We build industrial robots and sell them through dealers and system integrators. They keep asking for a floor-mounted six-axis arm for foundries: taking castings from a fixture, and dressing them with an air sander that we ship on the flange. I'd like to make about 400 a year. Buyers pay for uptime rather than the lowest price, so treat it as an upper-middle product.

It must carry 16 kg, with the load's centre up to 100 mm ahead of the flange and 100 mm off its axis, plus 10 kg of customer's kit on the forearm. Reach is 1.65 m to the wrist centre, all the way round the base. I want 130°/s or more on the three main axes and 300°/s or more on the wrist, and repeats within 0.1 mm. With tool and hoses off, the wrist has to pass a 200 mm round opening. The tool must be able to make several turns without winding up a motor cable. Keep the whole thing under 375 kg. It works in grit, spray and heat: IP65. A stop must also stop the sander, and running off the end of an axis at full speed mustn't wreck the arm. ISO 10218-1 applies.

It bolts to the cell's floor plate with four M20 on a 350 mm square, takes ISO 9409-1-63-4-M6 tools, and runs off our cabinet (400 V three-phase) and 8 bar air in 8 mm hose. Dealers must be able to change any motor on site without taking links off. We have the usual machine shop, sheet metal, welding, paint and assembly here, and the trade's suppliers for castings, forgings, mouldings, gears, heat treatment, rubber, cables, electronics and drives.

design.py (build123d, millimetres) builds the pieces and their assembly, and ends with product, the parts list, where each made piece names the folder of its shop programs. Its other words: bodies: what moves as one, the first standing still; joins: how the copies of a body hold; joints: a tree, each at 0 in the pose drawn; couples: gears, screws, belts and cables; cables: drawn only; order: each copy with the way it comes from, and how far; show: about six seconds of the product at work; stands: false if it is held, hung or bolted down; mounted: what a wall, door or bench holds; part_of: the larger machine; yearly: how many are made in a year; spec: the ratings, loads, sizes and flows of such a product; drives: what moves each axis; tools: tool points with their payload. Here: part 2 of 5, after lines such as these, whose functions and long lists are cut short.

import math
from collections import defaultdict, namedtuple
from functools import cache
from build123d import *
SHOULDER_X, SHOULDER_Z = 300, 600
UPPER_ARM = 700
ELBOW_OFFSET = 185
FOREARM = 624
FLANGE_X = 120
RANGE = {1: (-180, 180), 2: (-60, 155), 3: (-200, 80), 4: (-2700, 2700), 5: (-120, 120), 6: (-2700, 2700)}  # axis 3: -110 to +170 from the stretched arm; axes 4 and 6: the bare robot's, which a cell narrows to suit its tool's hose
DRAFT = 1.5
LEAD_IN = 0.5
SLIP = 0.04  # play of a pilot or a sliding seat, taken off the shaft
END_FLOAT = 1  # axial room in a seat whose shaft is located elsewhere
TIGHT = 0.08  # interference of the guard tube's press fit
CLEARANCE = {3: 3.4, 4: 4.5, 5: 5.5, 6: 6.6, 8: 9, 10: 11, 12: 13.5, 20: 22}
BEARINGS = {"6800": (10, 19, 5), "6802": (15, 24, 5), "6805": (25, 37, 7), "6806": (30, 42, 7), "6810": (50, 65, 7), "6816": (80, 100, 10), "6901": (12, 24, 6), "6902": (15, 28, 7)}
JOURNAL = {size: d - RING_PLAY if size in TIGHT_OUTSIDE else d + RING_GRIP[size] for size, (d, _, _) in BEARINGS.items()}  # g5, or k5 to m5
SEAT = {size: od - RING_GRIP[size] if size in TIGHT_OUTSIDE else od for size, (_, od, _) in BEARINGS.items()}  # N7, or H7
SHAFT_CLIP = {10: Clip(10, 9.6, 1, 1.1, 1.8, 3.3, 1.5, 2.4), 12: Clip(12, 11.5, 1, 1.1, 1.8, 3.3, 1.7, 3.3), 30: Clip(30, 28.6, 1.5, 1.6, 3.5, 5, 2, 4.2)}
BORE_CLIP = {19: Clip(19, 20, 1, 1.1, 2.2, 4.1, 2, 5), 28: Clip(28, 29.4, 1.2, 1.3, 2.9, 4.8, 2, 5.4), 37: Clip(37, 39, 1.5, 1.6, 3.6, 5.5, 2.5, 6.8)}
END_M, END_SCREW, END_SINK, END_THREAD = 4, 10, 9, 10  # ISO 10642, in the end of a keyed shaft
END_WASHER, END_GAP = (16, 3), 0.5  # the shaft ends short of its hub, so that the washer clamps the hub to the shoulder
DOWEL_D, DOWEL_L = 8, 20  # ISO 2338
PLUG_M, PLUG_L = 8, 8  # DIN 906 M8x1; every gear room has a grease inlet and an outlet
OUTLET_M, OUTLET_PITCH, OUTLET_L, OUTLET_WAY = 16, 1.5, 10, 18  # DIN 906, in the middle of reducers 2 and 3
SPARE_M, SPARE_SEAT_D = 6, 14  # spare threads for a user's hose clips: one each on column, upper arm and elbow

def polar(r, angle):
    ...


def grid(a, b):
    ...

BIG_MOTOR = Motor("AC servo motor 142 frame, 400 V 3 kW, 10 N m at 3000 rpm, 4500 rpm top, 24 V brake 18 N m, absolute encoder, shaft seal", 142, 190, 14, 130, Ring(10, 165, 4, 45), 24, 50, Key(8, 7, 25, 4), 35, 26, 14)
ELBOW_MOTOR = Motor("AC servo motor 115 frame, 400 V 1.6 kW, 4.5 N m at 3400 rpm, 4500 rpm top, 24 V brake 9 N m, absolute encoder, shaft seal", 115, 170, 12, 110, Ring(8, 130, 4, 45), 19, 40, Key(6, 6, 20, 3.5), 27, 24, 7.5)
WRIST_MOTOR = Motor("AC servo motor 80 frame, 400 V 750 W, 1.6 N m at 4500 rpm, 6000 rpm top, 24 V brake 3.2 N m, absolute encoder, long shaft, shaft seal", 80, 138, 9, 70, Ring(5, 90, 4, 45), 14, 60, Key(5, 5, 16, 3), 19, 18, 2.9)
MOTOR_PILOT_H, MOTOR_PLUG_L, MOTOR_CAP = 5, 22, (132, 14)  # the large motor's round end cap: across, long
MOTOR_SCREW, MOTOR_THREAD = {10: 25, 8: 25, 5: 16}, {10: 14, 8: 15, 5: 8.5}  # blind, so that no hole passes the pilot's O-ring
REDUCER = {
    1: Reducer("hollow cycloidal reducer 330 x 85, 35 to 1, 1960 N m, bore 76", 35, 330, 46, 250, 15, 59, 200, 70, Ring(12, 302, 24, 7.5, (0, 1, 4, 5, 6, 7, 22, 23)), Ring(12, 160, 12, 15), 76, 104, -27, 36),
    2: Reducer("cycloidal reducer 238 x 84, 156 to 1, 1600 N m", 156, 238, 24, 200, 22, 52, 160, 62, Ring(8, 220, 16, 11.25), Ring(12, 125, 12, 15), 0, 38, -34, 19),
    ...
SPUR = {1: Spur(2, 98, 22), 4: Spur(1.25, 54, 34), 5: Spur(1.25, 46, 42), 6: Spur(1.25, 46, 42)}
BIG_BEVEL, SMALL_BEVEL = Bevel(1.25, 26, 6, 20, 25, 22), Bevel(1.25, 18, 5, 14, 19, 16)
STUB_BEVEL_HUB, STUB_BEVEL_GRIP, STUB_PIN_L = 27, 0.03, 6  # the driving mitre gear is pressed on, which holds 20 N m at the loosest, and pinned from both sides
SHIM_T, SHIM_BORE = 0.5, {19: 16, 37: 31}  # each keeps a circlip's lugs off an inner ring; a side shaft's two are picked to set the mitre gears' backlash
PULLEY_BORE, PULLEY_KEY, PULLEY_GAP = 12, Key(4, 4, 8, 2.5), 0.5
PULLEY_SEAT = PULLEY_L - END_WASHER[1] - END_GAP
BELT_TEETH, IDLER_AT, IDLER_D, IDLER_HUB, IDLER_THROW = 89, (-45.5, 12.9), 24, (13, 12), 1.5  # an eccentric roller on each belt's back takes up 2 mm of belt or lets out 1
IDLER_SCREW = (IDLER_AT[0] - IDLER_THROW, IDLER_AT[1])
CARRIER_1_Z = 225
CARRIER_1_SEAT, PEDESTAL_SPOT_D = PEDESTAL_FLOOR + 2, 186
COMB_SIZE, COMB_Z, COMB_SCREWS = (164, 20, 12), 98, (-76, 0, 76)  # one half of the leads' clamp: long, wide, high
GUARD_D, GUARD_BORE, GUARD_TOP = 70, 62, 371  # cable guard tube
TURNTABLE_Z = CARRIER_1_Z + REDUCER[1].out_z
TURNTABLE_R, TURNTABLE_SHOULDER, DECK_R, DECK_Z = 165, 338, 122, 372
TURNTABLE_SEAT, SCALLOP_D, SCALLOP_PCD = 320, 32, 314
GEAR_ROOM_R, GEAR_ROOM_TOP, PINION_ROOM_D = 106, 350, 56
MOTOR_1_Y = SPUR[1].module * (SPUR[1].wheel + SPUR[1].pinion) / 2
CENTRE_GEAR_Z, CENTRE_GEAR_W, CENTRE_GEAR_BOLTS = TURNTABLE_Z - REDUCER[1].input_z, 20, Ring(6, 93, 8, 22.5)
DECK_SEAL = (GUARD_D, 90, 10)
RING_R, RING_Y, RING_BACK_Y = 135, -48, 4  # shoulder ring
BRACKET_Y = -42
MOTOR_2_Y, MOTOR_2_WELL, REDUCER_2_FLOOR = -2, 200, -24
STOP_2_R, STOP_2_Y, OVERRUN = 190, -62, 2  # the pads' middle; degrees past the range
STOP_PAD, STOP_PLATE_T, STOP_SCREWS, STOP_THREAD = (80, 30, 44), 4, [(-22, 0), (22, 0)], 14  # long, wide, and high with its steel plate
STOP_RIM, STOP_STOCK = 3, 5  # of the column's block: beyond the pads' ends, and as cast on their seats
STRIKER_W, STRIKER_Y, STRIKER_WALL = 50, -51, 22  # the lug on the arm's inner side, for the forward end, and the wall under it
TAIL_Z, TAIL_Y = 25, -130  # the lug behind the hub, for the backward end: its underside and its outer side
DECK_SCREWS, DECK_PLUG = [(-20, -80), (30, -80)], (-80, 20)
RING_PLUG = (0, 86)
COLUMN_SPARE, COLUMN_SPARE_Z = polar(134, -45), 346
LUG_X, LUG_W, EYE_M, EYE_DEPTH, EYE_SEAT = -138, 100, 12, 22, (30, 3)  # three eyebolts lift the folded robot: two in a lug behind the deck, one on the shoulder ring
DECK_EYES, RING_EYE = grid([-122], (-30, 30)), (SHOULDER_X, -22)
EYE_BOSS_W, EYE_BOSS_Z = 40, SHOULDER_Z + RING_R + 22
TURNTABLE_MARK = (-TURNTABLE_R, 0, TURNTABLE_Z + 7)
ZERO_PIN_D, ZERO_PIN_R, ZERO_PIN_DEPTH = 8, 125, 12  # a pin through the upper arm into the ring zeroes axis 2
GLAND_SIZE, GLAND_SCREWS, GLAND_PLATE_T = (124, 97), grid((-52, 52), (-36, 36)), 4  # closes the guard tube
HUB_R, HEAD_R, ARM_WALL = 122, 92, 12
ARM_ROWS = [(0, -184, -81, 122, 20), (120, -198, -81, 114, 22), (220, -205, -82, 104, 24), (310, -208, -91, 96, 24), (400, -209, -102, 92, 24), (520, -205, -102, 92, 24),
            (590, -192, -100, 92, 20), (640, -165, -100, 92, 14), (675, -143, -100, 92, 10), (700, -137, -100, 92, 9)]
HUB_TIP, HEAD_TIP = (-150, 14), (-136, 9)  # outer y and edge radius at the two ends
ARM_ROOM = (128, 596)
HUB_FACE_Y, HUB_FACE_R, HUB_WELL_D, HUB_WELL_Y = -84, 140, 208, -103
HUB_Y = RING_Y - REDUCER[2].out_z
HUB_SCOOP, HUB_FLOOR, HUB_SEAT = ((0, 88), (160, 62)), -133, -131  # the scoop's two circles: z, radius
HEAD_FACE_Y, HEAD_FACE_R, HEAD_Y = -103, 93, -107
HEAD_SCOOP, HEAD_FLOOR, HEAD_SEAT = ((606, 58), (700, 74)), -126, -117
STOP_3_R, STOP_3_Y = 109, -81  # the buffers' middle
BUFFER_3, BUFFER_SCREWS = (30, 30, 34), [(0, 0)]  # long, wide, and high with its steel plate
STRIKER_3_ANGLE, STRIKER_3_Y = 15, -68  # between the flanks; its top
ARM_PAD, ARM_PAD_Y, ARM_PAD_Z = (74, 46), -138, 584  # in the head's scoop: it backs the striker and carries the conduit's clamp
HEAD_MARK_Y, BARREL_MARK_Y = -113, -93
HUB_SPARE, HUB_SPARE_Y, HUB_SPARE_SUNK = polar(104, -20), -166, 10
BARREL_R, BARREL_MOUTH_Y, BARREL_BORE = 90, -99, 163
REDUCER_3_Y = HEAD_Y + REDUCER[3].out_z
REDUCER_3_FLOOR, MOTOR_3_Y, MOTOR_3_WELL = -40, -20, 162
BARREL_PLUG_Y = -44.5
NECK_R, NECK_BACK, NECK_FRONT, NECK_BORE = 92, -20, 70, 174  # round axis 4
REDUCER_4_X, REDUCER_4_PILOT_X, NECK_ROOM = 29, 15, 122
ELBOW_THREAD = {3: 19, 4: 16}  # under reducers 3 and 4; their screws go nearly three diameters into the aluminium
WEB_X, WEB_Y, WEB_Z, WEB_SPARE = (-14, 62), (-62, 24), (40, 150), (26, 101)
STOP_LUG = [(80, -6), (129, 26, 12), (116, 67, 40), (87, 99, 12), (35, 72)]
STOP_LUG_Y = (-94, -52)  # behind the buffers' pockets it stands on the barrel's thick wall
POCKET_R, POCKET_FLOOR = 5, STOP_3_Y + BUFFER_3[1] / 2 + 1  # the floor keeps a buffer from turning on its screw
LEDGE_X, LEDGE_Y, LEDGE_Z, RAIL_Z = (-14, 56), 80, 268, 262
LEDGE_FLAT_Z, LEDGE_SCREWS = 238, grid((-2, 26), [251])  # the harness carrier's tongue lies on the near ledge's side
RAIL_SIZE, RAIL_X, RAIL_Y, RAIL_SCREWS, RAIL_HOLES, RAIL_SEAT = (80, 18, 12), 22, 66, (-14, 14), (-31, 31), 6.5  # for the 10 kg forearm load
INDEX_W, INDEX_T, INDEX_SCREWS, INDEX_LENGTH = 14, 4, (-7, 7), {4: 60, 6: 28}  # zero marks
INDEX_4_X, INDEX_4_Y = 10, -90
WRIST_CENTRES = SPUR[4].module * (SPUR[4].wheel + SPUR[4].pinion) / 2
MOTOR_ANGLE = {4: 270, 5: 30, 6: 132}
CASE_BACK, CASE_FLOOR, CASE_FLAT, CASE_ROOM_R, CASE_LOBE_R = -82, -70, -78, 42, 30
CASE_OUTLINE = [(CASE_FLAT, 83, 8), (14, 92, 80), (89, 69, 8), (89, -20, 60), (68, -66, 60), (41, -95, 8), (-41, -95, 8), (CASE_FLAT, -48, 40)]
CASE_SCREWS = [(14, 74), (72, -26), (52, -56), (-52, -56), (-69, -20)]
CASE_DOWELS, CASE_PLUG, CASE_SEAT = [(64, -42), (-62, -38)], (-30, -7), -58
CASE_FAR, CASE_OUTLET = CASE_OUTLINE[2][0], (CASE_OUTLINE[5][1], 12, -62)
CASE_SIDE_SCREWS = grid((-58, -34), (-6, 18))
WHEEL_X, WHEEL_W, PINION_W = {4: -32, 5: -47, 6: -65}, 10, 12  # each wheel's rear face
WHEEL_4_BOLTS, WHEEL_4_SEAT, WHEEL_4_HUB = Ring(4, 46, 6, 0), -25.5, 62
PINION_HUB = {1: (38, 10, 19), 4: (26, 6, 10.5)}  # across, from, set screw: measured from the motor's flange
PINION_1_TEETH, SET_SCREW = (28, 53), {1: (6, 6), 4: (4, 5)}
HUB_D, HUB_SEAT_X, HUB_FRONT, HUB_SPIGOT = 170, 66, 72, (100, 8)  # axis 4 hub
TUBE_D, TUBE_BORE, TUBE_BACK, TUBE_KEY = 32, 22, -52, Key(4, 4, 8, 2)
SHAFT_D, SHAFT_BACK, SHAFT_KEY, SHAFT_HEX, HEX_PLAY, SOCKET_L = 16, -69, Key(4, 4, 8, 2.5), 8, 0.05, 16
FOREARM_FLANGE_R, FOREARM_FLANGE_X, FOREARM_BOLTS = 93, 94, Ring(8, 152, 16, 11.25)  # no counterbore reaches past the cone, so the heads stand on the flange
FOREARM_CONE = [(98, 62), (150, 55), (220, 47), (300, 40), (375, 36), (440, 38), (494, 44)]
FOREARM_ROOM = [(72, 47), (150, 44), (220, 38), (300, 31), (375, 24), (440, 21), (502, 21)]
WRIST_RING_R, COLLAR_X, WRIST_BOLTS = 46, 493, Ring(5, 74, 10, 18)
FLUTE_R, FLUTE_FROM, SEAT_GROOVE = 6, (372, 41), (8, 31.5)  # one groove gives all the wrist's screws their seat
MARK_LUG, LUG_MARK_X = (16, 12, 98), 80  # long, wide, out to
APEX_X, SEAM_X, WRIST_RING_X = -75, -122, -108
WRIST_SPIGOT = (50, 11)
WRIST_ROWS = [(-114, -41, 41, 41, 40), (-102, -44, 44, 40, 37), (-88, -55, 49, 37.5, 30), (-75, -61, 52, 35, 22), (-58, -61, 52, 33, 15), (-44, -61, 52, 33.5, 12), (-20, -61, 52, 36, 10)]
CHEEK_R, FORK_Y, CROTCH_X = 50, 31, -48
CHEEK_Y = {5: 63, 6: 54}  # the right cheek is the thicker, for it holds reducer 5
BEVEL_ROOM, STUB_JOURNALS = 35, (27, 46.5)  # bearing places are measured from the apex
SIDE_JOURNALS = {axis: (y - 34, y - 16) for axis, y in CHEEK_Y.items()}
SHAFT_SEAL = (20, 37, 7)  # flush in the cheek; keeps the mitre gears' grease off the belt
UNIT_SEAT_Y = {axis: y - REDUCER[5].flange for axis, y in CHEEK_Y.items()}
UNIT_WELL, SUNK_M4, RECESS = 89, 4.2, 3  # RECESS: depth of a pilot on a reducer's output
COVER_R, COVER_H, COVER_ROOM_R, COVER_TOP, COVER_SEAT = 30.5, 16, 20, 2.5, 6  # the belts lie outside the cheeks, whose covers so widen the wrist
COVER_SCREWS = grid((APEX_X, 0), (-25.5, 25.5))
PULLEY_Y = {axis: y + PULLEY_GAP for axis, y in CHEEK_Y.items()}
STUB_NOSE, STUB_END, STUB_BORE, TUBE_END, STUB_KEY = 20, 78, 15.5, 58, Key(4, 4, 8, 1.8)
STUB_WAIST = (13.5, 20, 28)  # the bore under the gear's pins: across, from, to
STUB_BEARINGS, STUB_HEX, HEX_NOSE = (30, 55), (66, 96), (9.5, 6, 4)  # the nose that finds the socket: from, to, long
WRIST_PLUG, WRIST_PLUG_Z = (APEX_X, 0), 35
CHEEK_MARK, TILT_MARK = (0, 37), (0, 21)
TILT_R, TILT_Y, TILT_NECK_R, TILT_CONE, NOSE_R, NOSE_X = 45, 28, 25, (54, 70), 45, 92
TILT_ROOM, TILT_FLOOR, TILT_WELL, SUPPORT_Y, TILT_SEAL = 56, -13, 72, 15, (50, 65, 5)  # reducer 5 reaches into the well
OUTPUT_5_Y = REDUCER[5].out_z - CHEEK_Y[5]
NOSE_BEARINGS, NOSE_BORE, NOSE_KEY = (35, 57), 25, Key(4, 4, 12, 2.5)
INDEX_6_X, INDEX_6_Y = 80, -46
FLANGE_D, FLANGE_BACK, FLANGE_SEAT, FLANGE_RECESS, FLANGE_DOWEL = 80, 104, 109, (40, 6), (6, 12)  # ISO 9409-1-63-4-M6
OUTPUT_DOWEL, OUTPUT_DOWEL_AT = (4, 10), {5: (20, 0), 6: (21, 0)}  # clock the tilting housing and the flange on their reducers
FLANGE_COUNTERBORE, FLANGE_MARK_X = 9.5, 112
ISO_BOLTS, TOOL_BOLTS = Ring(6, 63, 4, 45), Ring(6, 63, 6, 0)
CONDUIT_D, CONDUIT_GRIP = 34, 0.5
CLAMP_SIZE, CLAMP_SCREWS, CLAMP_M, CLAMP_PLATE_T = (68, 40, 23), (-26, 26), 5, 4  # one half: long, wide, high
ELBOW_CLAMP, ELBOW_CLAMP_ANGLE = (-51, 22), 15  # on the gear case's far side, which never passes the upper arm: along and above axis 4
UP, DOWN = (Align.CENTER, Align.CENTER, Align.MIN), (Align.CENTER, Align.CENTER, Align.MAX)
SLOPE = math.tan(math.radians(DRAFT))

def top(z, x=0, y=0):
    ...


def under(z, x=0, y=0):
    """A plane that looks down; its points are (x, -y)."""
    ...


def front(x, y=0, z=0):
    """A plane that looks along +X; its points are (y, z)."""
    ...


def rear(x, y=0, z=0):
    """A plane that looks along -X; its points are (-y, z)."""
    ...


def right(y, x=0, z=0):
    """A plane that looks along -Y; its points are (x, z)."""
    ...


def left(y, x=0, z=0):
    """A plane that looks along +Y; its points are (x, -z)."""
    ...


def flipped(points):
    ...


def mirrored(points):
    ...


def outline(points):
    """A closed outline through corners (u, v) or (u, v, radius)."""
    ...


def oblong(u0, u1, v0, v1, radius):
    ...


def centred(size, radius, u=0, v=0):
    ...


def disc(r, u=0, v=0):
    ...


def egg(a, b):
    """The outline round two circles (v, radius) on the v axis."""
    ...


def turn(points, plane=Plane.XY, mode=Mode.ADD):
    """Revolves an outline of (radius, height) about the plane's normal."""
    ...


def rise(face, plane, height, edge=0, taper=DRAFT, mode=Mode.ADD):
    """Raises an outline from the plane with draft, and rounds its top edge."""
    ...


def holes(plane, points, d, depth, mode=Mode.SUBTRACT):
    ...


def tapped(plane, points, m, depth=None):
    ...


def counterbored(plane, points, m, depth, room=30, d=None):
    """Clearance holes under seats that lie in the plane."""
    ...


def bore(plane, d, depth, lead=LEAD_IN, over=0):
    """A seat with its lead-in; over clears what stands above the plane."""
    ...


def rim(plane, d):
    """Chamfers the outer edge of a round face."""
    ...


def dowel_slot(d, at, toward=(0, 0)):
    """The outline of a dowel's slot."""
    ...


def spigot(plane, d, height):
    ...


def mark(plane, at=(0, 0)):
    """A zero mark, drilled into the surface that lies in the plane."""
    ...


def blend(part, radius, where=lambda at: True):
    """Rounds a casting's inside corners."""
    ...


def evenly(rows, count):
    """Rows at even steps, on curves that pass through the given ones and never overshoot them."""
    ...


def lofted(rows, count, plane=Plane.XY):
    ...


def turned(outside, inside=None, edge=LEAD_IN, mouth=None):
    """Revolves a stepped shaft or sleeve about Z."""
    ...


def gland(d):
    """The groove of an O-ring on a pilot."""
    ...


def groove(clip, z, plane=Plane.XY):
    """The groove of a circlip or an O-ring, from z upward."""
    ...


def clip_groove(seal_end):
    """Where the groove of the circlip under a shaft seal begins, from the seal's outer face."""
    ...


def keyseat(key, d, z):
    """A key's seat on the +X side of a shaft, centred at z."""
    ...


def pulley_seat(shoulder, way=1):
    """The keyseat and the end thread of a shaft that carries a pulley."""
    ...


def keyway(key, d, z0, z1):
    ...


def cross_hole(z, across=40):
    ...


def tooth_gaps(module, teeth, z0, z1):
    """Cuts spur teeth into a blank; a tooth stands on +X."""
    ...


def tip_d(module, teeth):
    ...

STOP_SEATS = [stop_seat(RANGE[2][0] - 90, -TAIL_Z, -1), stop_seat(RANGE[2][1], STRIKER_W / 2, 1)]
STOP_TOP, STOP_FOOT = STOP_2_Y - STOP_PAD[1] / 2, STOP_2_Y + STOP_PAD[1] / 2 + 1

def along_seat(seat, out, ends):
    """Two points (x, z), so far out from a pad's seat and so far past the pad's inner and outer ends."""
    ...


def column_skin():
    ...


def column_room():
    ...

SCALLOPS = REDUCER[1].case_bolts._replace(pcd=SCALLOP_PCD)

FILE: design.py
def make_column():
    axis_2, motor = (SHOULDER_X, SHOULDER_Z), BIG_MOTOR
    with BuildPart() as column:
        add(column_skin())
        add(column_room(), mode=Mode.SUBTRACT)
        rim(under(TURNTABLE_Z), 2 * TURNTABLE_R)
        bore(under(TURNTABLE_Z), REDUCER[1].body, REDUCER[1].back + 1, 1)
        holes(top(TURNTABLE_SEAT), REDUCER[1].case_bolts.points, CLEARANCE[REDUCER[1].case_bolts.m], TURNTABLE_SEAT - TURNTABLE_Z)
        holes(top(DECK_Z), SCALLOPS.points, SCALLOP_D, DECK_Z - TURNTABLE_SEAT)
        bore(top(DECK_Z), DECK_SEAL[1], DECK_SEAL[2], 1)
        holes(top(DECK_Z), [(0, 0)], DECK_SEAL[1] - 2, DECK_Z - GEAR_ROOM_TOP)
        bore(under(GEAR_ROOM_TOP), SEAT["6816"], BEARINGS["6816"][2])
        bore(top(DECK_Z, 0, MOTOR_1_Y), motor.pilot, MOTOR_PILOT_H + 1)
        holes(top(DECK_Z), [(0, MOTOR_1_Y)], PINION_ROOM_D, DECK_Z - GEAR_ROOM_TOP)
        tapped(top(DECK_Z, 0, MOTOR_1_Y), motor.bolts.points, motor.bolts.m, MOTOR_THREAD[motor.bolts.m])
        tapped(top(DECK_Z), DECK_SCREWS + GLAND_SCREWS, 6)
        tapped(top(DECK_Z), DECK_EYES, EYE_M, EYE_DEPTH)
        holes(top(EYE_BOSS_Z), [RING_EYE], *EYE_SEAT)
        tapped(top(EYE_BOSS_Z - EYE_SEAT[1]), [RING_EYE], EYE_M, EYE_DEPTH)
        holes(top(DECK_Z), [COLUMN_SPARE], SPARE_SEAT_D, DECK_Z - COLUMN_SPARE_Z)
        tapped(top(COLUMN_SPARE_Z), [COLUMN_SPARE], SPARE_M)
        mark(right(*TURNTABLE_MARK))
        tapped(top(DECK_Z), [DECK_PLUG], PLUG_M, DECK_Z - GEAR_ROOM_TOP)
        bore(right(RING_Y, *axis_2), REDUCER[2].body, REDUCER_2_FLOOR - RING_Y, 1)
        tapped(right(RING_Y, *axis_2), REDUCER[2].case_bolts.points, REDUCER[2].case_bolts.m)
        holes(right(RING_Y, *axis_2), [(0, ZERO_PIN_R)], ZERO_PIN_D, ZERO_PIN_DEPTH)
        for seat in STOP_SEATS:
            extrude(right(STOP_FOOT) * outline(along_seat(seat, 0, 10) + along_seat(seat, 10, 10)[::-1]), STOP_FOOT - STOP_TOP, (0, -1, 0), mode=Mode.SUBTRACT)
            tapped(seat, STOP_SCREWS, 6, STOP_THREAD)
        bore(left(RING_BACK_Y, *axis_2), MOTOR_2_WELL, RING_BACK_Y - MOTOR_2_Y)
        bore(left(MOTOR_2_Y, *axis_2), motor.pilot, MOTOR_2_Y - REDUCER_2_FLOOR)
        tapped(left(MOTOR_2_Y, *axis_2), motor.bolts.points, motor.bolts.m, MOTOR_THREAD[motor.bolts.m])
        tapped(left(MOTOR_2_Y, *axis_2), [RING_PLUG], PLUG_M, MOTOR_2_Y - REDUCER_2_FLOOR)
    return column.part


ALONG_ARM = Plane((0, 0, 0), (0, 0, 1), (-1, 0, 0))
ARM_PAD_FOOT, ARM_PAD_SEAT = (right(y, 0, ARM_PAD_Z) for y in (HEAD_FACE_Y, ARM_PAD_Y))
STRIKER_Z = [STOP_2_R + way * (STOP_PAD[0] / 2 + STOP_RIM) for way in (-1, 1)]


def striker_3(plane, way):
    """One half of the striker under the arm's head, which leaves the sand this way along X."""
    low, high, foot = *(UPPER_ARM - STOP_3_R + side * BUFFER_3[0] / 2 for side in (-1, 1)), HEAD_FACE_Y - 5
    flank = Plane((0, 0, UPPER_ARM), z_dir=(way * polar(1, STRIKER_3_ANGLE / 2)[0], 0, polar(1, STRIKER_3_ANGLE / 2)[1]))
    half = rise(outline([(way * foot, low), (way * STRIKER_3_Y, low, 12), (way * STRIKER_3_Y, high, 4), (way * foot, high)][::way]), plane, BUFFER_3[0], mode=Mode.PRIVATE)
    half = split(half, flank, Keep.BOTTOM, mode=Mode.PRIVATE).solid()
    add(half.fillet(2, half.faces().filter_by(flank).edges()))


@cache
def arm_skin():
    def cap(row, tip, way):  # closes an end round its axis
        z, outer, inner, r, edge = row
        return [(z + way * r * math.sin(a), outer + (tip[0] - outer) * math.sin(a), inner, r * math.cos(a), edge + (tip[1] - edge) * math.sin(a)) for a in map(math.radians, range(14, 85, 14))]
    with BuildPart() as skin:
        add(lofted(cap(ARM_ROWS[0], HUB_TIP, -1)[::-1] + ARM_ROWS + cap(ARM_ROWS[-1], HEAD_TIP, 1), 44, ALONG_ARM))
        for plane, way in ((front(0), 1), (rear(0), -1)):
            rise(oblong(*sorted((way * (HUB_FACE_Y - 8), way * STRIKER_Y)), *STRIKER_Z, 4), plane, STRIKER_W / 2, 2)
        blend(skin.part, 3, lambda at: at.Y > HUB_FACE_Y)
        grown = SLOPE * STOP_2_R  # the tail runs on to the parting, so that it leaves the sand, and is milled off over the hub
        rise(oblong(-STRIKER_Y - grown, grown - TAIL_Y, TAIL_Z - grown, TAIL_Z + STRIKER_W + grown, 11), rear(2), STRIKER_Z[1] + 2, 3)
        blend(skin.part, 5, lambda at: at.X < 0 and at.Z < HUB_R)
        for plane, way in ((front(0), 1), (rear(0), -1)):
            striker_3(plane, way)
        blend(skin.part, 3, lambda at: at.Z > UPPER_ARM - STOP_3_R - BUFFER_3[0])
    return skin.part


@cache
def arm_room():
    rows = [(z, outer + ARM_WALL, inner - ARM_WALL, half - ARM_WALL, 14) for z, outer, inner, half, _ in evenly(ARM_ROWS, 30) if ARM_ROOM[0] <= z <= ARM_ROOM[1]]
    with BuildPart() as room:
        add(lofted(rows, 12, ALONG_ARM))
        for circles, floor in ((HUB_SCOOP, HUB_FLOOR), (HEAD_SCOOP, HEAD_FLOOR)):
            extrude(right(floor) * egg(*circles), 130)
        rise(centred(ARM_PAD, 7), ARM_PAD_FOOT, HEAD_FACE_Y - ARM_PAD_Y, mode=Mode.SUBTRACT)
        rise(oblong(-HUB_R, HUB_R, STRIKER_Z[0] - 40, STRIKER_Z[1] + 20, 10), right(HUB_FACE_Y + 3), STRIKER_WALL, taper=20, mode=Mode.SUBTRACT)
    return room.part


def make_upper_arm():
    with BuildPart() as arm:
        add(arm_skin())
        add(arm_room(), mode=Mode.SUBTRACT)
        holes(left(BRACKET_Y), [(0, 0)], 2 * HUB_FACE_R, BRACKET_Y - HUB_FACE_Y)
        holes(left(HUB_FACE_Y), [(0, 0)], HUB_WELL_D, HUB_FACE_Y - HUB_WELL_Y)
        bore(left(HUB_WELL_Y), REDUCER[2].out_d, HUB_WELL_Y - HUB_Y, 1)
        counterbored(right(HUB_SEAT), REDUCER[2].out_bolts.points, REDUCER[2].out_bolts.m, HUB_Y - HUB_SEAT, 4)
        holes(left(HUB_Y), [(0, 0)], OUTLET_WAY, HUB_Y - HUB_FLOOR)
        holes(left(HUB_FACE_Y, 0, ZERO_PIN_R), [(0, 0)], ZERO_PIN_D, HUB_FACE_Y - HUB_FLOOR)
        holes(left(HEAD_FACE_Y + 10, 0, UPPER_ARM), [(0, 0)], 2 * HEAD_FACE_R, 10)
        bore(left(HEAD_FACE_Y, 0, UPPER_ARM), REDUCER[3].out_d, HEAD_FACE_Y - HEAD_Y, 1)
        counterbored(right(HEAD_SEAT, 0, UPPER_ARM), REDUCER[3].out_bolts.points, REDUCER[3].out_bolts.m, HEAD_Y - HEAD_SEAT, HEAD_SEAT - HEAD_FLOOR + 2)
        holes(left(HEAD_Y, 0, UPPER_ARM), [(0, 0)], OUTLET_WAY, HEAD_Y - HEAD_FLOOR)
        holes(right(HUB_SPARE_Y - HUB_SPARE_SUNK), [HUB_SPARE], SPARE_SEAT_D, HUB_SPARE_SUNK)
        tapped(right(HUB_SPARE_Y), [HUB_SPARE], SPARE_M)
        tapped(ARM_PAD_SEAT, [(x, 0) for x in CLAMP_SCREWS], CLAMP_M)
        mark(rear(-HEAD_R, HEAD_MARK_Y, UPPER_ARM))
    return arm.part


def buffer_seat(angle, way):
    """The plane on which a buffer lies. The elbow comes this way round to the angle."""
    swung = Rot(0, -angle - way * (OVERRUN + STRIKER_3_ANGLE / 2), 0)
    return Plane(swung * Plane((way * BUFFER_3[2], STOP_3_Y, -STOP_3_R), (0, 0, -1), (-way, 0, 0)).location)


BUFFER_SEATS = [buffer_seat(RANGE[3][1], 1), buffer_seat(RANGE[3][0], -1)]


def buffer_pocket(seat):
    """The corners (x, z) of the pocket in which a buffer lies, from its root. It is open outward and toward the striker, and bevels the seat's outer edge."""
    half, high = BUFFER_3[0] / 2, BUFFER_3[2] + 2 * POCKET_R
    corners = (-half - POCKET_R, 0), (half, 0), (2 * half, -half), (2 * half, half), (0, high), (-half - POCKET_R, high)
    return [(p.X, p.Z) for p in (seat.from_local_coords((u, 0, w)) for u, w in corners)]


@cache
def elbow_skin():
    with BuildPart() as skin:
        turn([(0, NECK_BACK), (NECK_R - 2, NECK_BACK), (NECK_R, NECK_BACK + 8, 8), (NECK_R, NECK_FRONT - 18, 4), (NECK_R + 1.5, NECK_FRONT - 14, 4), (NECK_R + 1.5, NECK_FRONT), (0, NECK_FRONT)], front(0, 0, ELBOW_OFFSET))
        rise(disc(BARREL_R), right(0), -BARREL_MOUTH_Y)
        rise(oblong(*WEB_X, *WEB_Z, 12), right(0), -WEB_Y[0], 8)
        blend(skin.part, 3, lambda at: at.Y < -1 and at.Z < BARREL_R)
        rise(oblong(*WEB_X, -WEB_Z[1], -BARREL_R + 4, 12), left(0), WEB_Y[1], 8)
        rise(outline(STOP_LUG), right(STOP_LUG_Y[1]), STOP_LUG_Y[1] - STOP_LUG_Y[0], 3)
        rise(oblong(*LEDGE_X, ELBOW_OFFSET + 20, LEDGE_Z, 8), right(0), LEDGE_Y, 3)
        rise(oblong(*LEDGE_X, -LEDGE_Z, -ELBOW_OFFSET - 20, 8), left(0), LEDGE_Y, 3)
        blend(skin.part, 3, lambda at: at.Z > ELBOW_OFFSET)
    return skin.part


BARREL_MARK = rear(-BARREL_R - SLOPE * BARREL_MARK_Y, BARREL_MARK_Y)


def make_elbow():
    motor, z = ELBOW_MOTOR, ELBOW_OFFSET
    with BuildPart() as elbow:
        add(elbow_skin())
        bore(right(BARREL_MOUTH_Y), BARREL_BORE, REDUCER_3_Y - BARREL_MOUTH_Y)
        bore(right(REDUCER_3_Y), REDUCER[3].body, REDUCER_3_FLOOR - REDUCER_3_Y, 1)
        tapped(right(REDUCER_3_Y), REDUCER[3].case_bolts.points, REDUCER[3].case_bolts.m, ELBOW_THREAD[3])
        holes(left(0), [(0, 0)], MOTOR_3_WELL, -MOTOR_3_Y)
        bore(left(MOTOR_3_Y), motor.pilot, MOTOR_3_Y - REDUCER_3_FLOOR)
        tapped(left(MOTOR_3_Y), motor.bolts.points, motor.bolts.m, MOTOR_THREAD[motor.bolts.m])
        tapped(rear(-BARREL_R, BARREL_PLUG_Y), [(0, 0)], PLUG_M, BARREL_R - REDUCER[3].body / 2 + 2)
        mark(BARREL_MARK)
        for seat in BUFFER_SEATS:
            root, *corners = buffer_pocket(seat)
            extrude(right(POCKET_FLOOR) * outline([(*root, POCKET_R), *corners]), POCKET_FLOOR - BARREL_MOUTH_Y, (0, -1, 0), mode=Mode.SUBTRACT)
            tapped(seat, BUFFER_SCREWS, 6, STOP_THREAD)
        bore(front(NECK_FRONT, 0, z), NECK_BORE, NECK_FRONT - REDUCER_4_X)
        bore(front(REDUCER_4_X, 0, z), REDUCER[4].body, REDUCER_4_X - REDUCER_4_PILOT_X, 1)
        holes(rear(NECK_BACK, 0, z), [(0, 0)], NECK_ROOM, REDUCER_4_PILOT_X - NECK_BACK)
        tapped(front(REDUCER_4_X, 0, z), REDUCER[4].case_bolts.points, REDUCER[4].case_bolts.m, ELBOW_THREAD[4])
        tapped(rear(NECK_BACK, 0, z), mirrored(CASE_SCREWS), 6, 16)
        holes(rear(NECK_BACK, 0, z), mirrored(CASE_DOWELS), DOWEL_D, DOWEL_L / 2)
        for side in (1, -1):
            with Locations((0, side * (RAIL_Y - RAIL_SIZE[1] / 2 + 20), RAIL_Z)):
                Box(200, 40, 20, align=UP, mode=Mode.SUBTRACT)
            tapped(top(RAIL_Z, RAIL_X, side * RAIL_Y), [(x, 0) for x in RAIL_SCREWS], 5, 11)
        with Locations(right(CASE_FLAT, 0, LEDGE_FLAT_Z)):
            Box(200, 50, 10, align=(Align.CENTER, Align.MIN, Align.MIN), mode=Mode.SUBTRACT)
        tapped(right(CASE_FLAT), LEDGE_SCREWS, 5, 9)
        tapped(right(WEB_Y[0]), [WEB_SPARE], SPARE_M)
        with Locations(right(INDEX_4_Y, 0, z)):  # flat of the zero mark
            Box(200, 50, 10, align=UP, mode=Mode.SUBTRACT)
        tapped(right(INDEX_4_Y, INDEX_4_X, z), [(x, 0) for x in INDEX_SCREWS], 4)
    return elbow.part


FOREARM_END = FOREARM + SEAM_X


def spun(curve, plane_x0, plane_x1):
    """The solid under a smooth curve of (x, radius), closed at the two ends."""
    points = [Vector(x, r) for x, r in curve]
    a, b = Vector(plane_x0, curve[0][1]), Vector(plane_x1, curve[-1][1])
    corners = [p for p, q in zip([points[-1], b, Vector(plane_x1, 0), Vector(plane_x0, 0), a, points[0]], [b, Vector(plane_x1, 0), Vector(plane_x0, 0), a, points[0], None]) if p != q]
    return Solid.revolve(Face(Wire([Edge.make_spline(points), *(Edge.make_line(p, q) for p, q in zip(corners, corners[1:]))])), 360, Axis.X)


@cache
def forearm_skin():
    root_x, root_r = FOREARM_CONE[0]
    with BuildPart() as skin:
        add(spun(FOREARM_CONE, root_x, FOREARM_CONE[-1][0]))
        turn([(0, HUB_FRONT), (FOREARM_FLANGE_R, HUB_FRONT), (FOREARM_FLANGE_R, FOREARM_FLANGE_X - 2), (FOREARM_FLANGE_R - 2, FOREARM_FLANGE_X), (root_r + 5, FOREARM_FLANGE_X), (root_r + 5, root_x), (root_r - 2, root_x + 6), (0, root_x + 6)], front(0))
        turn([(0, COLLAR_X), (WRIST_RING_R, COLLAR_X), (WRIST_RING_R, FOREARM_END - 1), (WRIST_RING_R - 1, FOREARM_END), (0, FOREARM_END)], front(0))
        long, wide, out = MARK_LUG  # zero marks of axis 4
        for plane in (top(0), under(0)):
            rise(oblong(HUB_FRONT + 3, HUB_FRONT + 3 + long, -out, out, 3), plane, wide / 2, taper=5)
    return skin.part


@cache
def forearm_flutes():
    """The flutes in which the wrist's screws are reached."""
    start, end = Vector(FLUTE_FROM[0], FLUTE_FROM[1]), Vector(COLLAR_X - SEAT_GROOVE[0] / 2, WRIST_BOLTS.pcd / 2 + 1)
    with BuildPart() as flute:
        turn([(0, -FLUTE_R), (FLUTE_R, -FLUTE_R, FLUTE_R - 0.5), (FLUTE_R, (end - start).length), (0, (end - start).length)], Plane(start, z_dir=end - start))
    return [Rot(WRIST_BOLTS.start + 360 * k / WRIST_BOLTS.count, 0, 0) * flute.part for k in range(WRIST_BOLTS.count)]


def make_forearm():
    wide, floor = SEAT_GROOVE
    with BuildPart() as forearm:
        add(forearm_skin())
        add(spun(FOREARM_ROOM, HUB_FRONT, FOREARM_END), mode=Mode.SUBTRACT)
        add(forearm_flutes(), mode=Mode.SUBTRACT)
        turn([(floor, COLLAR_X - wide), (WRIST_RING_R + 2, COLLAR_X - wide), (WRIST_RING_R + 2, COLLAR_X), (floor, COLLAR_X)], front(0), Mode.SUBTRACT)
        bore(rear(HUB_FRONT), HUB_SPIGOT[0], HUB_SPIGOT[1] + 1, 1)
        holes(rear(HUB_FRONT), FOREARM_BOLTS.points, CLEARANCE[FOREARM_BOLTS.m], FOREARM_FLANGE_X - HUB_FRONT)
        bore(front(FOREARM_END), WRIST_SPIGOT[0], WRIST_SPIGOT[1] + 1, 1)
        holes(front(FOREARM_END), WRIST_BOLTS.points, CLEARANCE[WRIST_BOLTS.m], FOREARM_END - COLLAR_X)
        mark(right(-MARK_LUG[2], LUG_MARK_X))
    return forearm.part


def cover_seat():
    return oblong(APEX_X - COVER_R, 0, -COVER_R, COVER_R, COVER_R)


@cache
def wrist_skin():
    y0, y1 = -CHEEK_Y[5], CHEEK_Y[6]
    with BuildPart() as skin:
        turn([(0, SEAM_X), (WRIST_RING_R - 1, SEAM_X), (WRIST_RING_R, SEAM_X + 1), (WRIST_RING_R, WRIST_RING_X, 3), (WRIST_RING_R - 12, WRIST_RING_X + 5), (0, WRIST_RING_X + 5)], front(0))
        add(lofted(WRIST_ROWS, 12))
        turn([(0, y0), (CHEEK_R - 3, y0), (CHEEK_R, y0 + 4, 4), (CHEEK_R, y1 - 4, 4), (CHEEK_R - 3, y1), (0, y1)], left(0))
        extrude(left(y0) * cover_seat(), y1 - y0)
        for plane in (top(0), under(0)):
            rise(oblong(CROTCH_X, 2 * CHEEK_R, -FORK_Y, FORK_Y, 6), plane, CHEEK_R + 2, taper=-DRAFT, mode=Mode.SUBTRACT)
        blend(skin.part, 3, lambda at: abs(at.Y) > FORK_Y and at.X > WRIST_RING_X + 2.2)
    return skin.part


WRIST_GLAND = 4  # from the joint face
JOURNAL_D, _, JOURNAL_W = BEARINGS["6805"]
STUB_CLIP_X = APEX_X - STUB_JOURNALS[1] - JOURNAL_W - SHIM_T
CHEEK_SIDES = {6: (left, 1), 5: (right, -1)}


def make_wrist_body():
    seat, unit, end = SEAT["6805"], REDUCER[5], SEAM_X - WRIST_SPIGOT[1]
    with BuildPart() as body:
        add(wrist_skin())
        spigot(rear(SEAM_X), *WRIST_SPIGOT)
        groove(gland(WRIST_SPIGOT[0]), WRIST_GLAND, rear(SEAM_X))
        bore(rear(end), seat, APEX_X - STUB_JOURNALS[0] - end)
        holes(rear(end), [(0, 0)], BEVEL_ROOM, APEX_X - end)
        groove(BORE_CLIP[seat], 0, rear(STUB_CLIP_X))
        tapped(rear(SEAM_X), WRIST_BOLTS.points, WRIST_BOLTS.m, 10)
        holes(left(CHEEK_Y[6], APEX_X), [(0, 0)], BEVEL_ROOM, sum(CHEEK_Y.values()))
        for axis, (side, sign) in CHEEK_SIDES.items():
            cheek, well = CHEEK_Y[axis], UNIT_SEAT_Y[axis]
            bore(side(sign * cheek, APEX_X), seat, cheek - SIDE_JOURNALS[axis][0] + SHIM_T)
            groove(BORE_CLIP[seat], clip_groove(cheek), side(0, APEX_X))
            holes(side(sign * cheek), [(0, 0)], UNIT_WELL, unit.flange)
            bore(side(sign * well), unit.body, well - FORK_Y + 1)
            tapped(side(sign * well), unit.case_bolts.points, unit.case_bolts.m, 8)
            tapped(side(sign * cheek), [*COVER_SCREWS[:2], IDLER_SCREW], 4)
        tapped(top(CHEEK_R), [WRIST_PLUG], PLUG_M, 2 * CHEEK_R)
        mark(top(CHEEK_R), CHEEK_MARK)
    return body.part


@cache
def tilt_skin():
    with BuildPart() as skin:
        turn([(0, -TILT_Y), (TILT_R - 2, -TILT_Y), (TILT_R, 2.5 - TILT_Y, 2), (TILT_R, TILT_Y - 2.5, 2), (TILT_R - 2, TILT_Y), (0, TILT_Y)], left(0))
        turn([(0, 0), (TILT_NECK_R - 1, 0), (TILT_NECK_R, TILT_CONE[0], 6), (NOSE_R, TILT_CONE[1], 6), (NOSE_R, NOSE_X), (0, NOSE_X)], front(0))
        blend(skin.part, 6)
        for plane, way in ((top(0), 1), (under(0), -1)):  # pad of the zero mark
            rise(oblong(TILT_CONE[1] - 3, NOSE_X - 0.5, *sorted((way * (INDEX_6_Y - 1), -way * TILT_NECK_R)), 3), plane, INDEX_W / 2 + 1, taper=5)
    return skin.part


NOSE_CLIP_X = NOSE_BEARINGS[1] + BEARINGS["6902"][2]


def make_tilt_housing():
    unit, seat = REDUCER[6], SEAT["6902"]
    with BuildPart() as housing:
        add(tilt_skin())
        bore(left(TILT_Y), SEAT["6810"], TILT_Y - SUPPORT_Y)
        holes(left(TILT_Y), [(0, 0)], TILT_ROOM, TILT_Y - TILT_FLOOR)
        bore(right(-TILT_Y), TILT_WELL, TILT_Y + OUTPUT_5_Y - RECESS)
        bore(right(OUTPUT_5_Y - RECESS), REDUCER[5].out_d, RECESS)
        holes(left(TILT_FLOOR), [OUTPUT_DOWEL_AT[5]], OUTPUT_DOWEL[0], TILT_FLOOR - OUTPUT_5_Y)
        holes(left(TILT_FLOOR), REDUCER[5].out_bolts.points, CLEARANCE[REDUCER[5].out_bolts.m], TILT_FLOOR - OUTPUT_5_Y)
        bore(front(NOSE_X), unit.body, unit.back)
        bore(front(NOSE_X - unit.back), seat, NOSE_X - unit.back - NOSE_BEARINGS[0], 0.3)
        groove(BORE_CLIP[seat], NOSE_CLIP_X, front(0))
        holes(front(NOSE_X), [(0, 0)], NOSE_BORE, NOSE_X)
        tapped(front(NOSE_X), unit.case_bolts.points, unit.case_bolts.m, 12)
        tapped(top(TILT_R), [(0, 0)], PLUG_M, 2 * TILT_R)
        mark(top(TILT_R), TILT_MARK)
        with Locations(right(INDEX_6_Y, NOSE_X)):  # flat of the zero mark
            Box(80, 50, 10, align=UP, mode=Mode.SUBTRACT)
        tapped(right(INDEX_6_Y, INDEX_6_X), [(x, 0) for x in INDEX_SCREWS], 4, 6)
    return housing.part


# ---- Gears, shafts and other turned pieces. All but the tool flange lie inside the castings
def make_guard_tube():
    seat = CARRIER_1_SEAT
    with BuildPart() as tube:
        turned([(GUARD_D + 10, seat - 5, seat), (GUARD_D + TIGHT, seat, CARRIER_1_Z), (GUARD_D - SLIP, CARRIER_1_Z, GUARD_TOP)], [(GUARD_BORE, seat - 5, GUARD_TOP)], mouth=1.5)
    return tube.part


CENTRE_GEAR_SEAT, CENTRE_GEAR_BORE, CENTRE_GEAR_HUB = 17, 73, 108

CENTRE_BEARING_Z = GEAR_ROOM_TOP - END_FLOAT  # reducer 1 locates the gear, so its bearing floats in the column


def make_centre_gear():
    spur, (d, _, wide), shoulder = SPUR[1], BEARINGS["6816"], CENTRE_BEARING_Z - CENTRE_GEAR_Z
    with BuildPart() as gear:
        turned([(tip_d(spur.module, spur.wheel), -RECESS, CENTRE_GEAR_W), (CENTRE_GEAR_HUB, CENTRE_GEAR_W, shoulder - 1), (d + 6, shoulder - 1, shoulder), (JOURNAL["6816"], shoulder, shoulder + wide)],
               [(REDUCER[1].input_d, -RECESS, 0), (CENTRE_GEAR_BORE, 0, shoulder + wide)])
        tooth_gaps(spur.module, spur.wheel, -RECESS, CENTRE_GEAR_W)
        counterbored(top(CENTRE_GEAR_SEAT), CENTRE_GEAR_BOLTS.points, CENTRE_GEAR_BOLTS.m, CENTRE_GEAR_SEAT)
    return gear.part


def pinion_span(axis):
    """Where a pinion's teeth lie, measured from its motor's flange."""
    if axis == 1:
        return PINION_1_TEETH
    start = WHEEL_X[axis] - CASE_BACK - (PINION_W - WHEEL_W) / 2
    return start, start + PINION_W


def make_pinion(axis):
    spur, motor, (z0, z1) = SPUR[axis], BIG_MOTOR if axis == 1 else WRIST_MOTOR, pinion_span(axis)
    (hub_d, back, screw_z), (m, _) = PINION_HUB[min(axis, 4)], SET_SCREW[min(axis, 4)]
    with BuildPart() as pinion:
        turned([(hub_d, back, z0), (tip_d(spur.module, spur.pinion), z0, z1)], [(motor.shaft_d, back, z1)])
        tooth_gaps(spur.module, spur.pinion, z0, z1)
        keyway(motor.key, motor.shaft_d, back, z1)
        tapped(left(hub_d / 2, 0, screw_z), [(0, 0)], m, hub_d / 2)
    return pinion.part


def make_wheel_4():
    spur, unit, back = SPUR[4], REDUCER[4], WHEEL_X[4]
    face = REDUCER_4_X + unit.input_z
    with BuildPart() as wheel:
        turned([(tip_d(spur.module, spur.wheel), back, back + WHEEL_W), (WHEEL_4_HUB, back + WHEEL_W, face + RECESS)], [(TUBE_D + 2, back, face), (unit.input_d, face, face + RECESS)])
        tooth_gaps(spur.module, spur.wheel, back, back + WHEEL_W)
        counterbored(under(WHEEL_4_SEAT), WHEEL_4_BOLTS.points, WHEEL_4_BOLTS.m, face - WHEEL_4_SEAT)
    return wheel.part


def make_wheel_5():
    spur, back, d = SPUR[5], WHEEL_X[5], BEARINGS["6806"][0]
    with BuildPart() as wheel:
        turned([(tip_d(spur.module, spur.wheel), back, back + WHEEL_W)], [(d, back, back + WHEEL_W)])
        tooth_gaps(spur.module, spur.wheel, back, back + WHEEL_W)
        keyway(TUBE_KEY, d, back, back + WHEEL_W)
    return wheel.part


def make_wheel_6():
    spur, back, d = SPUR[6], WHEEL_X[6], BEARINGS["6901"][0]
    with BuildPart() as wheel:
        turned([(tip_d(spur.module, spur.wheel), back, back + WHEEL_W), (d + 8, back + WHEEL_W, TUBE_BACK - 1), (d + 3, TUBE_BACK - 1, TUBE_BACK)], [(d, back, TUBE_BACK)], 0.3)
        tooth_gaps(spur.module, spur.wheel, back, back + WHEEL_W)
        keyway(SHAFT_KEY, d, back, TUBE_BACK)
    return wheel.part


HUB_FACE_X, HUB_END = REDUCER_4_X + REDUCER[4].out_z, HUB_FRONT + HUB_SPIGOT[1]
HUB_GLAND, HUB_FLOAT = HUB_FRONT + 3, 0.05
TUBE_SHOULDER = HUB_FACE_X + BEARINGS["6806"][2]


def make_forearm_hub():
    """Shuts the tube's bearing in between its own lip and reducer 4's output."""
    unit, back, lip = REDUCER[4], HUB_FACE_X - RECESS, TUBE_SHOULDER + HUB_FLOAT
    with BuildPart() as hub:
        turned([(HUB_D, back, HUB_FRONT), (HUB_SPIGOT[0] - SLIP, HUB_FRONT, HUB_END)], [(unit.out_d, back, HUB_FACE_X), (SEAT["6806"], HUB_FACE_X, lip), (unit.bore + 2, lip, HUB_END)])
        groove(gland(HUB_SPIGOT[0]), HUB_GLAND)
        counterbored(top(HUB_SEAT_X), unit.out_bolts.points, unit.out_bolts.m, HUB_SEAT_X - HUB_FACE_X)
        tapped(top(HUB_FRONT), FOREARM_BOLTS.points, FOREARM_BOLTS.m, HUB_FRONT - back)
    return hub.part


APEX = FOREARM + APEX_X
STUB_KEY_Z = STUB_END - STUB_KEY.length / 2 - 2
TUBE_FRONT, SHAFT_FRONT = APEX - TUBE_END, APEX - STUB_HEX[1] + SOCKET_L
SHAFT_BEARING_X = SHAFT_FRONT - BEARINGS["6802"][2]
TUBE_FLOOR = APEX - STUB_END - END_FLOAT  # of the socket in which the hollow stub slides
TUBE_SLOT = STUB_KEY.w + SLIP
TUBE_GROOVES = (WHEEL_X[5] - SHAFT_CLIP[30].width, WHEEL_X[5] + WHEEL_W)


def make_drive_tube():
    """Axis 5's tube, along the forearm; a slot at its front takes the wrist's key."""
    d, wide = BEARINGS["6806"][0], BEARINGS["6901"][2]
    with BuildPart() as tube:
        turned([(d - SLIP, TUBE_BACK, HUB_FACE_X - 3), (JOURNAL["6806"], HUB_FACE_X - 3, TUBE_SHOULDER), (TUBE_D, TUBE_SHOULDER, TUBE_FRONT)],
               [(SEAT["6901"], TUBE_BACK, TUBE_BACK + wide), (TUBE_BORE, TUBE_BACK + wide, SHAFT_BEARING_X - 1), (SEAT["6802"], SHAFT_BEARING_X - 1, TUBE_FLOOR), (BEARINGS["6805"][0], TUBE_FLOOR, TUBE_FRONT)])
        for z in TUBE_GROOVES:
            groove(SHAFT_CLIP[d], z)
        keyseat(TUBE_KEY, d, WHEEL_X[5] + WHEEL_W / 2)
        extrude(front(TUBE_BORE / 2 + 1) * oblong(-TUBE_SLOT / 2, TUBE_SLOT / 2, TUBE_FLOOR + 1, TUBE_FRONT + 5, TUBE_SLOT / 2), TUBE_D, mode=Mode.SUBTRACT)
    return tube.part


def make_drive_shaft():
    """Axis 6's shaft, on a bearing in each end of the tube; a hexagon socket at its front takes the wrist's pinion shaft."""
    d, _, wide = BEARINGS["6901"]
    with BuildPart() as shaft:
        turned([(d - SLIP, SHAFT_BACK, TUBE_BACK), (JOURNAL["6901"], TUBE_BACK, TUBE_BACK + wide), (d + 2, TUBE_BACK + wide, TUBE_BACK + 2 * wide), (SHAFT_D, TUBE_BACK + 2 * wide, SHAFT_BEARING_X), (JOURNAL["6802"], SHAFT_BEARING_X, SHAFT_FRONT)])
        groove(SHAFT_CLIP[d], WHEEL_X[6] - SHAFT_CLIP[d].width)
        keyseat(SHAFT_KEY, d, WHEEL_X[6] + WHEEL_W / 2)
        bore(top(SHAFT_FRONT), SHAFT_HEX, SOCKET_L + 6, 1)
        with BuildSketch(top(SHAFT_FRONT)):
            RegularPolygon(SHAFT_HEX / 2, 6, major_radius=False)
        extrude(amount=-SOCKET_L, mode=Mode.SUBTRACT)
    return shaft.part


# The wrist's shafts are drawn from their bevel gear's apex outward.
BIG_BORE, SMALL_BORE = 10, 8
BIG_START, SMALL_START = 14, 9
SIDE_BEVEL = {5: BIG_BEVEL, 6: SMALL_BEVEL}
STUB_BACK = STUB_BEARINGS[1] + BEARINGS["6800"][2]
STUB_SPACER_L = (STUB_BEARINGS[1] - STUB_BEARINGS[0] - BEARINGS["6800"][2] - SHAFT_CLIP[10].t) / 2
INNER_CLIP_Z, OUTER_CLIP_Z = STUB_BEARINGS[1] - STUB_SPACER_L - SHAFT_CLIP[10].t, STUB_BACK + SHIM_T  # the two rings turn against each other, and so lie 15 apart


def journals(start, places, end):
    """The steps of a shaft on two 6805, with a collar between them."""
    near, far = places
    return [(JOURNAL["6805"], start, near + JOURNAL_W), (JOURNAL_D + 3, near + JOURNAL_W, far), (JOURNAL["6805"], far, end)]


STUB_STEPS = [(STUB_NOSE + STUB_BEVEL_GRIP, BIG_START, BIG_BEVEL.back), *journals(BIG_BEVEL.back, STUB_JOURNALS, TUBE_END - 2), (JOURNAL_D - SLIP, TUBE_END - 2, STUB_END)]


def make_hollow_stub():
    seat, (_, start, end) = SEAT["6800"], STUB_WAIST
    with BuildPart() as stub:
        turned(STUB_STEPS, [(STUB_BORE, BIG_START, start), STUB_WAIST, (STUB_BORE, end, STUB_BEARINGS[0]), (seat, STUB_BEARINGS[0], STUB_END)])
        groove(BORE_CLIP[seat], OUTER_CLIP_Z)
        keyseat(STUB_KEY, JOURNAL_D, STUB_KEY_Z)
        cross_hole(BIG_BEVEL.pin)
    return stub.part


def make_inner_stub():
    """Is thinner behind its bearings, so that the hollow stub's circlip passes it when closed."""
    d, (root, tip, long), end = BEARINGS["6800"][0], HEX_NOSE, STUB_HEX[1]
    with BuildPart() as stub:
        turned([(SMALL_BORE - SLIP, SMALL_START, SMALL_BEVEL.back), (d + 2.5, SMALL_BEVEL.back, STUB_BEARINGS[0]), (JOURNAL["6800"], STUB_BEARINGS[0], STUB_BACK + LEAD_IN)])
        holes(top(STUB_HEX[0]), [(0, 0)], root, STUB_HEX[0] - STUB_BACK, Mode.ADD)
        groove(SHAFT_CLIP[d], INNER_CLIP_Z)
        with BuildSketch(top(STUB_HEX[0])):
            RegularPolygon((SHAFT_HEX - HEX_PLAY) / 2, 6, major_radius=False, rotation=90)
        extrude(amount=end - STUB_HEX[0])
        turn([(root / 2, end - long), (root / 2, end), (tip / 2, end)], mode=Mode.SUBTRACT)
        cross_hole(SMALL_BEVEL.pin)
    return stub.part


def make_stub_spacer():
    """One lies on each side of the inner stub's circlip."""
    d = BEARINGS["6800"][0]
    with BuildPart() as spacer:
        turned([(d + 2.5, 0, STUB_SPACER_L)], [(d + 0.2, 0, STUB_SPACER_L)], 0.2)
    return spacer.part


def side_steps(axis):
    bevel, shoulder, land = SIDE_BEVEL[axis], PULLEY_Y[axis], SIDE_JOURNALS[axis][1] + JOURNAL_W
    nose = (BIG_BORE - SLIP, BIG_START, bevel.back) if bevel is BIG_BEVEL else (SMALL_BORE - SLIP, SMALL_START, bevel.back)
    return [nose, *journals(bevel.back, SIDE_JOURNALS[axis], land), (SHAFT_SEAL[0], land, shoulder), (PULLEY_BORE - SLIP, shoulder, shoulder + PULLEY_SEAT)]


def make_side_shaft(axis):
    """Carries a bevel gear at its inner end, and a pulley beyond the hardened land of its seal."""
    with BuildPart() as shaft:
        turned(side_steps(axis))
        cross_hole(SIDE_BEVEL[axis].pin)
        pulley_seat(PULLEY_Y[axis])
    return shaft.part


def make_end_washer():
    d, t = END_WASHER
    with BuildPart() as washer:
        turn([(CLEARANCE[END_M] / 2, 0), (d / 2, 0), (d / 2, t), (END_SINK / 2, t), (CLEARANCE[END_M] / 2, t - (END_SINK - CLEARANCE[END_M]) / 2)])
    return washer.part


NOSE_SHOULDER, GENERATOR_HUB = NOSE_X + REDUCER[6].input_z, 16
NOSE_KEY_Z, NOSE_END = NOSE_SHOULDER + GENERATOR_HUB / 2, NOSE_SHOULDER + GENERATOR_HUB - END_GAP


def make_nose_shaft():
    """Reducer 6's wave generator is keyed on it, and clamped between its shoulder and an end washer."""
    (d, _, wide), journal = BEARINGS["6902"], JOURNAL["6902"]
    near, far = NOSE_BEARINGS
    with BuildPart() as shaft:
        turned([(SMALL_BORE - SLIP, SMALL_START, SMALL_BEVEL.back), (journal, SMALL_BEVEL.back, near + wide), (d + 3, near + wide, far), (journal, far, NOSE_SHOULDER), (REDUCER[6].bore - SLIP, NOSE_SHOULDER, NOSE_END)], edge=0.3)
        cross_hole(SMALL_BEVEL.pin)
        keyseat(NOSE_KEY, REDUCER[6].bore, NOSE_KEY_Z)
        tapped(top(NOSE_END), [(0, 0)], END_M, END_THREAD)
    return shaft.part


TRUNNION_GLAND, TRUNNION_SHOULDER = UNIT_SEAT_Y[6] - 6, SIDE_JOURNALS[6][0] - SHIM_T


def make_trunnion():
    """Closes the fork's left cheek, carries the cross shaft, and is the journal of the tilting housing's support bearing."""
    unit, start, well, cheek, seat = REDUCER[5], SUPPORT_Y, UNIT_SEAT_Y[6], CHEEK_Y[6], SEAT["6805"]
    with BuildPart() as trunnion:
        turned([(JOURNAL["6810"], start, FORK_Y), (unit.body - SLIP, FORK_Y, well), (unit.od, well, cheek)], [(BEVEL_ROOM, start, TRUNNION_SHOULDER), (seat, TRUNNION_SHOULDER, cheek)])
        groove(gland(unit.body), TRUNNION_GLAND)
        groove(BORE_CLIP[seat], clip_groove(cheek))
        counterbored(top(cheek - SUNK_M4), unit.case_bolts.points, unit.case_bolts.m, unit.flange, d=7.5)
        tapped(top(cheek), COVER_SCREWS[2:], 4)
    return trunnion.part


FLANGE_DOWEL_AT, FLANGE_MARK = (0, ISO_BOLTS.pcd / 2), rear(-FLANGE_D / 2, 0, FLANGE_MARK_X)


def make_tool_flange():
    """ISO 9409-1-63-4-M6, with six more holes on the same circle. Its eight screws hold 190 N m by friction."""
    unit, (recess, deep) = REDUCER[6], FLANGE_RECESS
    face = NOSE_X + unit.out_z
    with BuildPart() as flange:
        turned([(FLANGE_D - SLIP / 2, FLANGE_BACK, FLANGE_X)], [(unit.out_d, FLANGE_BACK, face), (12, face, FLANGE_X - deep), (recess, FLANGE_X - deep, FLANGE_X)])
        counterbored(top(FLANGE_SEAT), unit.out_bolts.points, unit.out_bolts.m, FLANGE_SEAT - face, FLANGE_X - deep - FLANGE_SEAT, FLANGE_COUNTERBORE)
        extrude(top(face) * dowel_slot(OUTPUT_DOWEL[0], OUTPUT_DOWEL_AT[6]), OUTPUT_DOWEL[1] / 2 + 0.5, mode=Mode.SUBTRACT)
        mark(FLANGE_MARK)
        tapped(top(FLANGE_X), ISO_BOLTS.points + TOOL_BOLTS.points, ISO_BOLTS.m, FLANGE_X - FLANGE_BACK)
        holes(top(FLANGE_X), [FLANGE_DOWEL_AT], FLANGE_DOWEL[0], FLANGE_DOWEL[1] - 4)
    return flange.part


# ---- Milled pieces
MOTOR_PLACES = {axis: polar(WRIST_CENTRES, angle) for axis, angle in MOTOR_ANGLE.items()}
CASE_CLAMP_SCREWS = [(ELBOW_CLAMP[1] + v, ELBOW_CLAMP[0] + u) for u, v in (polar(d, ELBOW_CLAMP_ANGLE + 90) for d in CLAMP_SCREWS)]


def make_gear_case():
    """Holds the three wrist motors behind the elbow; drawn about axis 4, which is its Z."""
    with BuildPart() as case:
        extrude(top(CASE_BACK) * outline(CASE_OUTLINE), NECK_BACK - CASE_BACK)
        holes(top(NECK_BACK), [(0, 0)], 2 * CASE_ROOM_R, NECK_BACK - CASE_FLOOR)
        holes(top(NECK_BACK), MOTOR_PLACES.values(), 2 * CASE_LOBE_R, NECK_BACK - CASE_BACK)
        for place in MOTOR_PLACES.values():
            bore(under(CASE_BACK, *place), WRIST_MOTOR.pilot, MOTOR_PILOT_H + 1)
            tapped(under(CASE_BACK, *place), WRIST_MOTOR.bolts.points, WRIST_MOTOR.bolts.m, MOTOR_THREAD[WRIST_MOTOR.bolts.m])
        counterbored(under(CASE_SEAT), flipped(CASE_SCREWS), 6, NECK_BACK - CASE_SEAT)
        holes(top(NECK_BACK), CASE_DOWELS[:1], DOWEL_D, DOWEL_L / 2 + 1)
        extrude(top(NECK_BACK) * dowel_slot(DOWEL_D, CASE_DOWELS[1], CASE_DOWELS[0]), -DOWEL_L / 2 - 1, mode=Mode.SUBTRACT)
        tapped(top(CASE_FLOOR), [CASE_PLUG], PLUG_M, CASE_FLOOR - CASE_BACK)
        tapped(right(*CASE_OUTLET), [(0, 0)], PLUG_M, CASE_LOBE_R)
        tapped(front(CASE_FAR), CASE_CLAMP_SCREWS, CLAMP_M)
        tapped(rear(CASE_FLAT), [(-v, z) for z, v in CASE_SIDE_SCREWS], 5, 9)
    return case.part


COVER_EDGE, COVER_NOTCH, NOTCH_AT, IDLER_ROOM = 8, 10, 26, IDLER_D + 2 * IDLER_THROW + 1


def make_belt_cover():
    with BuildPart() as cover:
        extrude(oblong(APEX_X - COVER_R, COVER_R, -COVER_R, COVER_R, COVER_R), COVER_H)
        fillet(cover.faces().sort_by(Axis.Z)[-1].edges(), COVER_EDGE)
        extrude(oblong(APEX_X - COVER_ROOM_R, COVER_ROOM_R, -COVER_ROOM_R, COVER_ROOM_R, COVER_ROOM_R), COVER_H - COVER_TOP, mode=Mode.SUBTRACT)
        holes(under(0), flipped([IDLER_SCREW]), IDLER_ROOM, IDLER_HUB[1] + 0.5)
        holes(top(COVER_SEAT), COVER_SCREWS, CLEARANCE[4], COVER_SEAT)
        for x, side in grid((APEX_X, 0), (1, -1)):  # notches for the screws' heads
            extrude(top(COVER_SEAT) * centred((COVER_NOTCH, 2 * COVER_NOTCH), COVER_NOTCH / 2, x, side * (NOTCH_AT + COVER_NOTCH / 2)), COVER_H, mode=Mode.SUBTRACT)
    return cover.part


def make_load_rail():
    with BuildPart() as rail:
        extrude(oblong(-RAIL_SIZE[0] / 2, RAIL_SIZE[0] / 2, -RAIL_SIZE[1] / 2, RAIL_SIZE[1] / 2, 3), RAIL_SIZE[2])
        counterbored(top(RAIL_SEAT), [(x, 0) for x in RAIL_SCREWS], 5, RAIL_SEAT)
        tapped(top(RAIL_SIZE[2]), [(x, 0) for x in RAIL_HOLES], 8, RAIL_SIZE[2])
    return rail.part


def make_clamp_half():
    """Half a conduit clamp: it lies on y = 0, and the conduit runs along Z."""
    long, wide, high = CLAMP_SIZE
    with BuildPart() as half:
        extrude(outline([(-long / 2, 0, 4), (long / 2, 0, 4), (long / 2, high), (-long / 2, high)]), wide / 2, both=True)
        holes(top(wide / 2), [(0, high)], CONDUIT_D - CONDUIT_GRIP, wide)
        holes(left(high), [(x, 0) for x in CLAMP_SCREWS], CLEARANCE[CLAMP_M], high)
    return half.part


COMB_OUTLINE = [(-COMB_SIZE[0] / 2, 0, 3), (COMB_SIZE[0] / 2, 0, 3), (COMB_SIZE[0] / 2, COMB_SIZE[2]), (-COMB_SIZE[0] / 2, COMB_SIZE[2])]
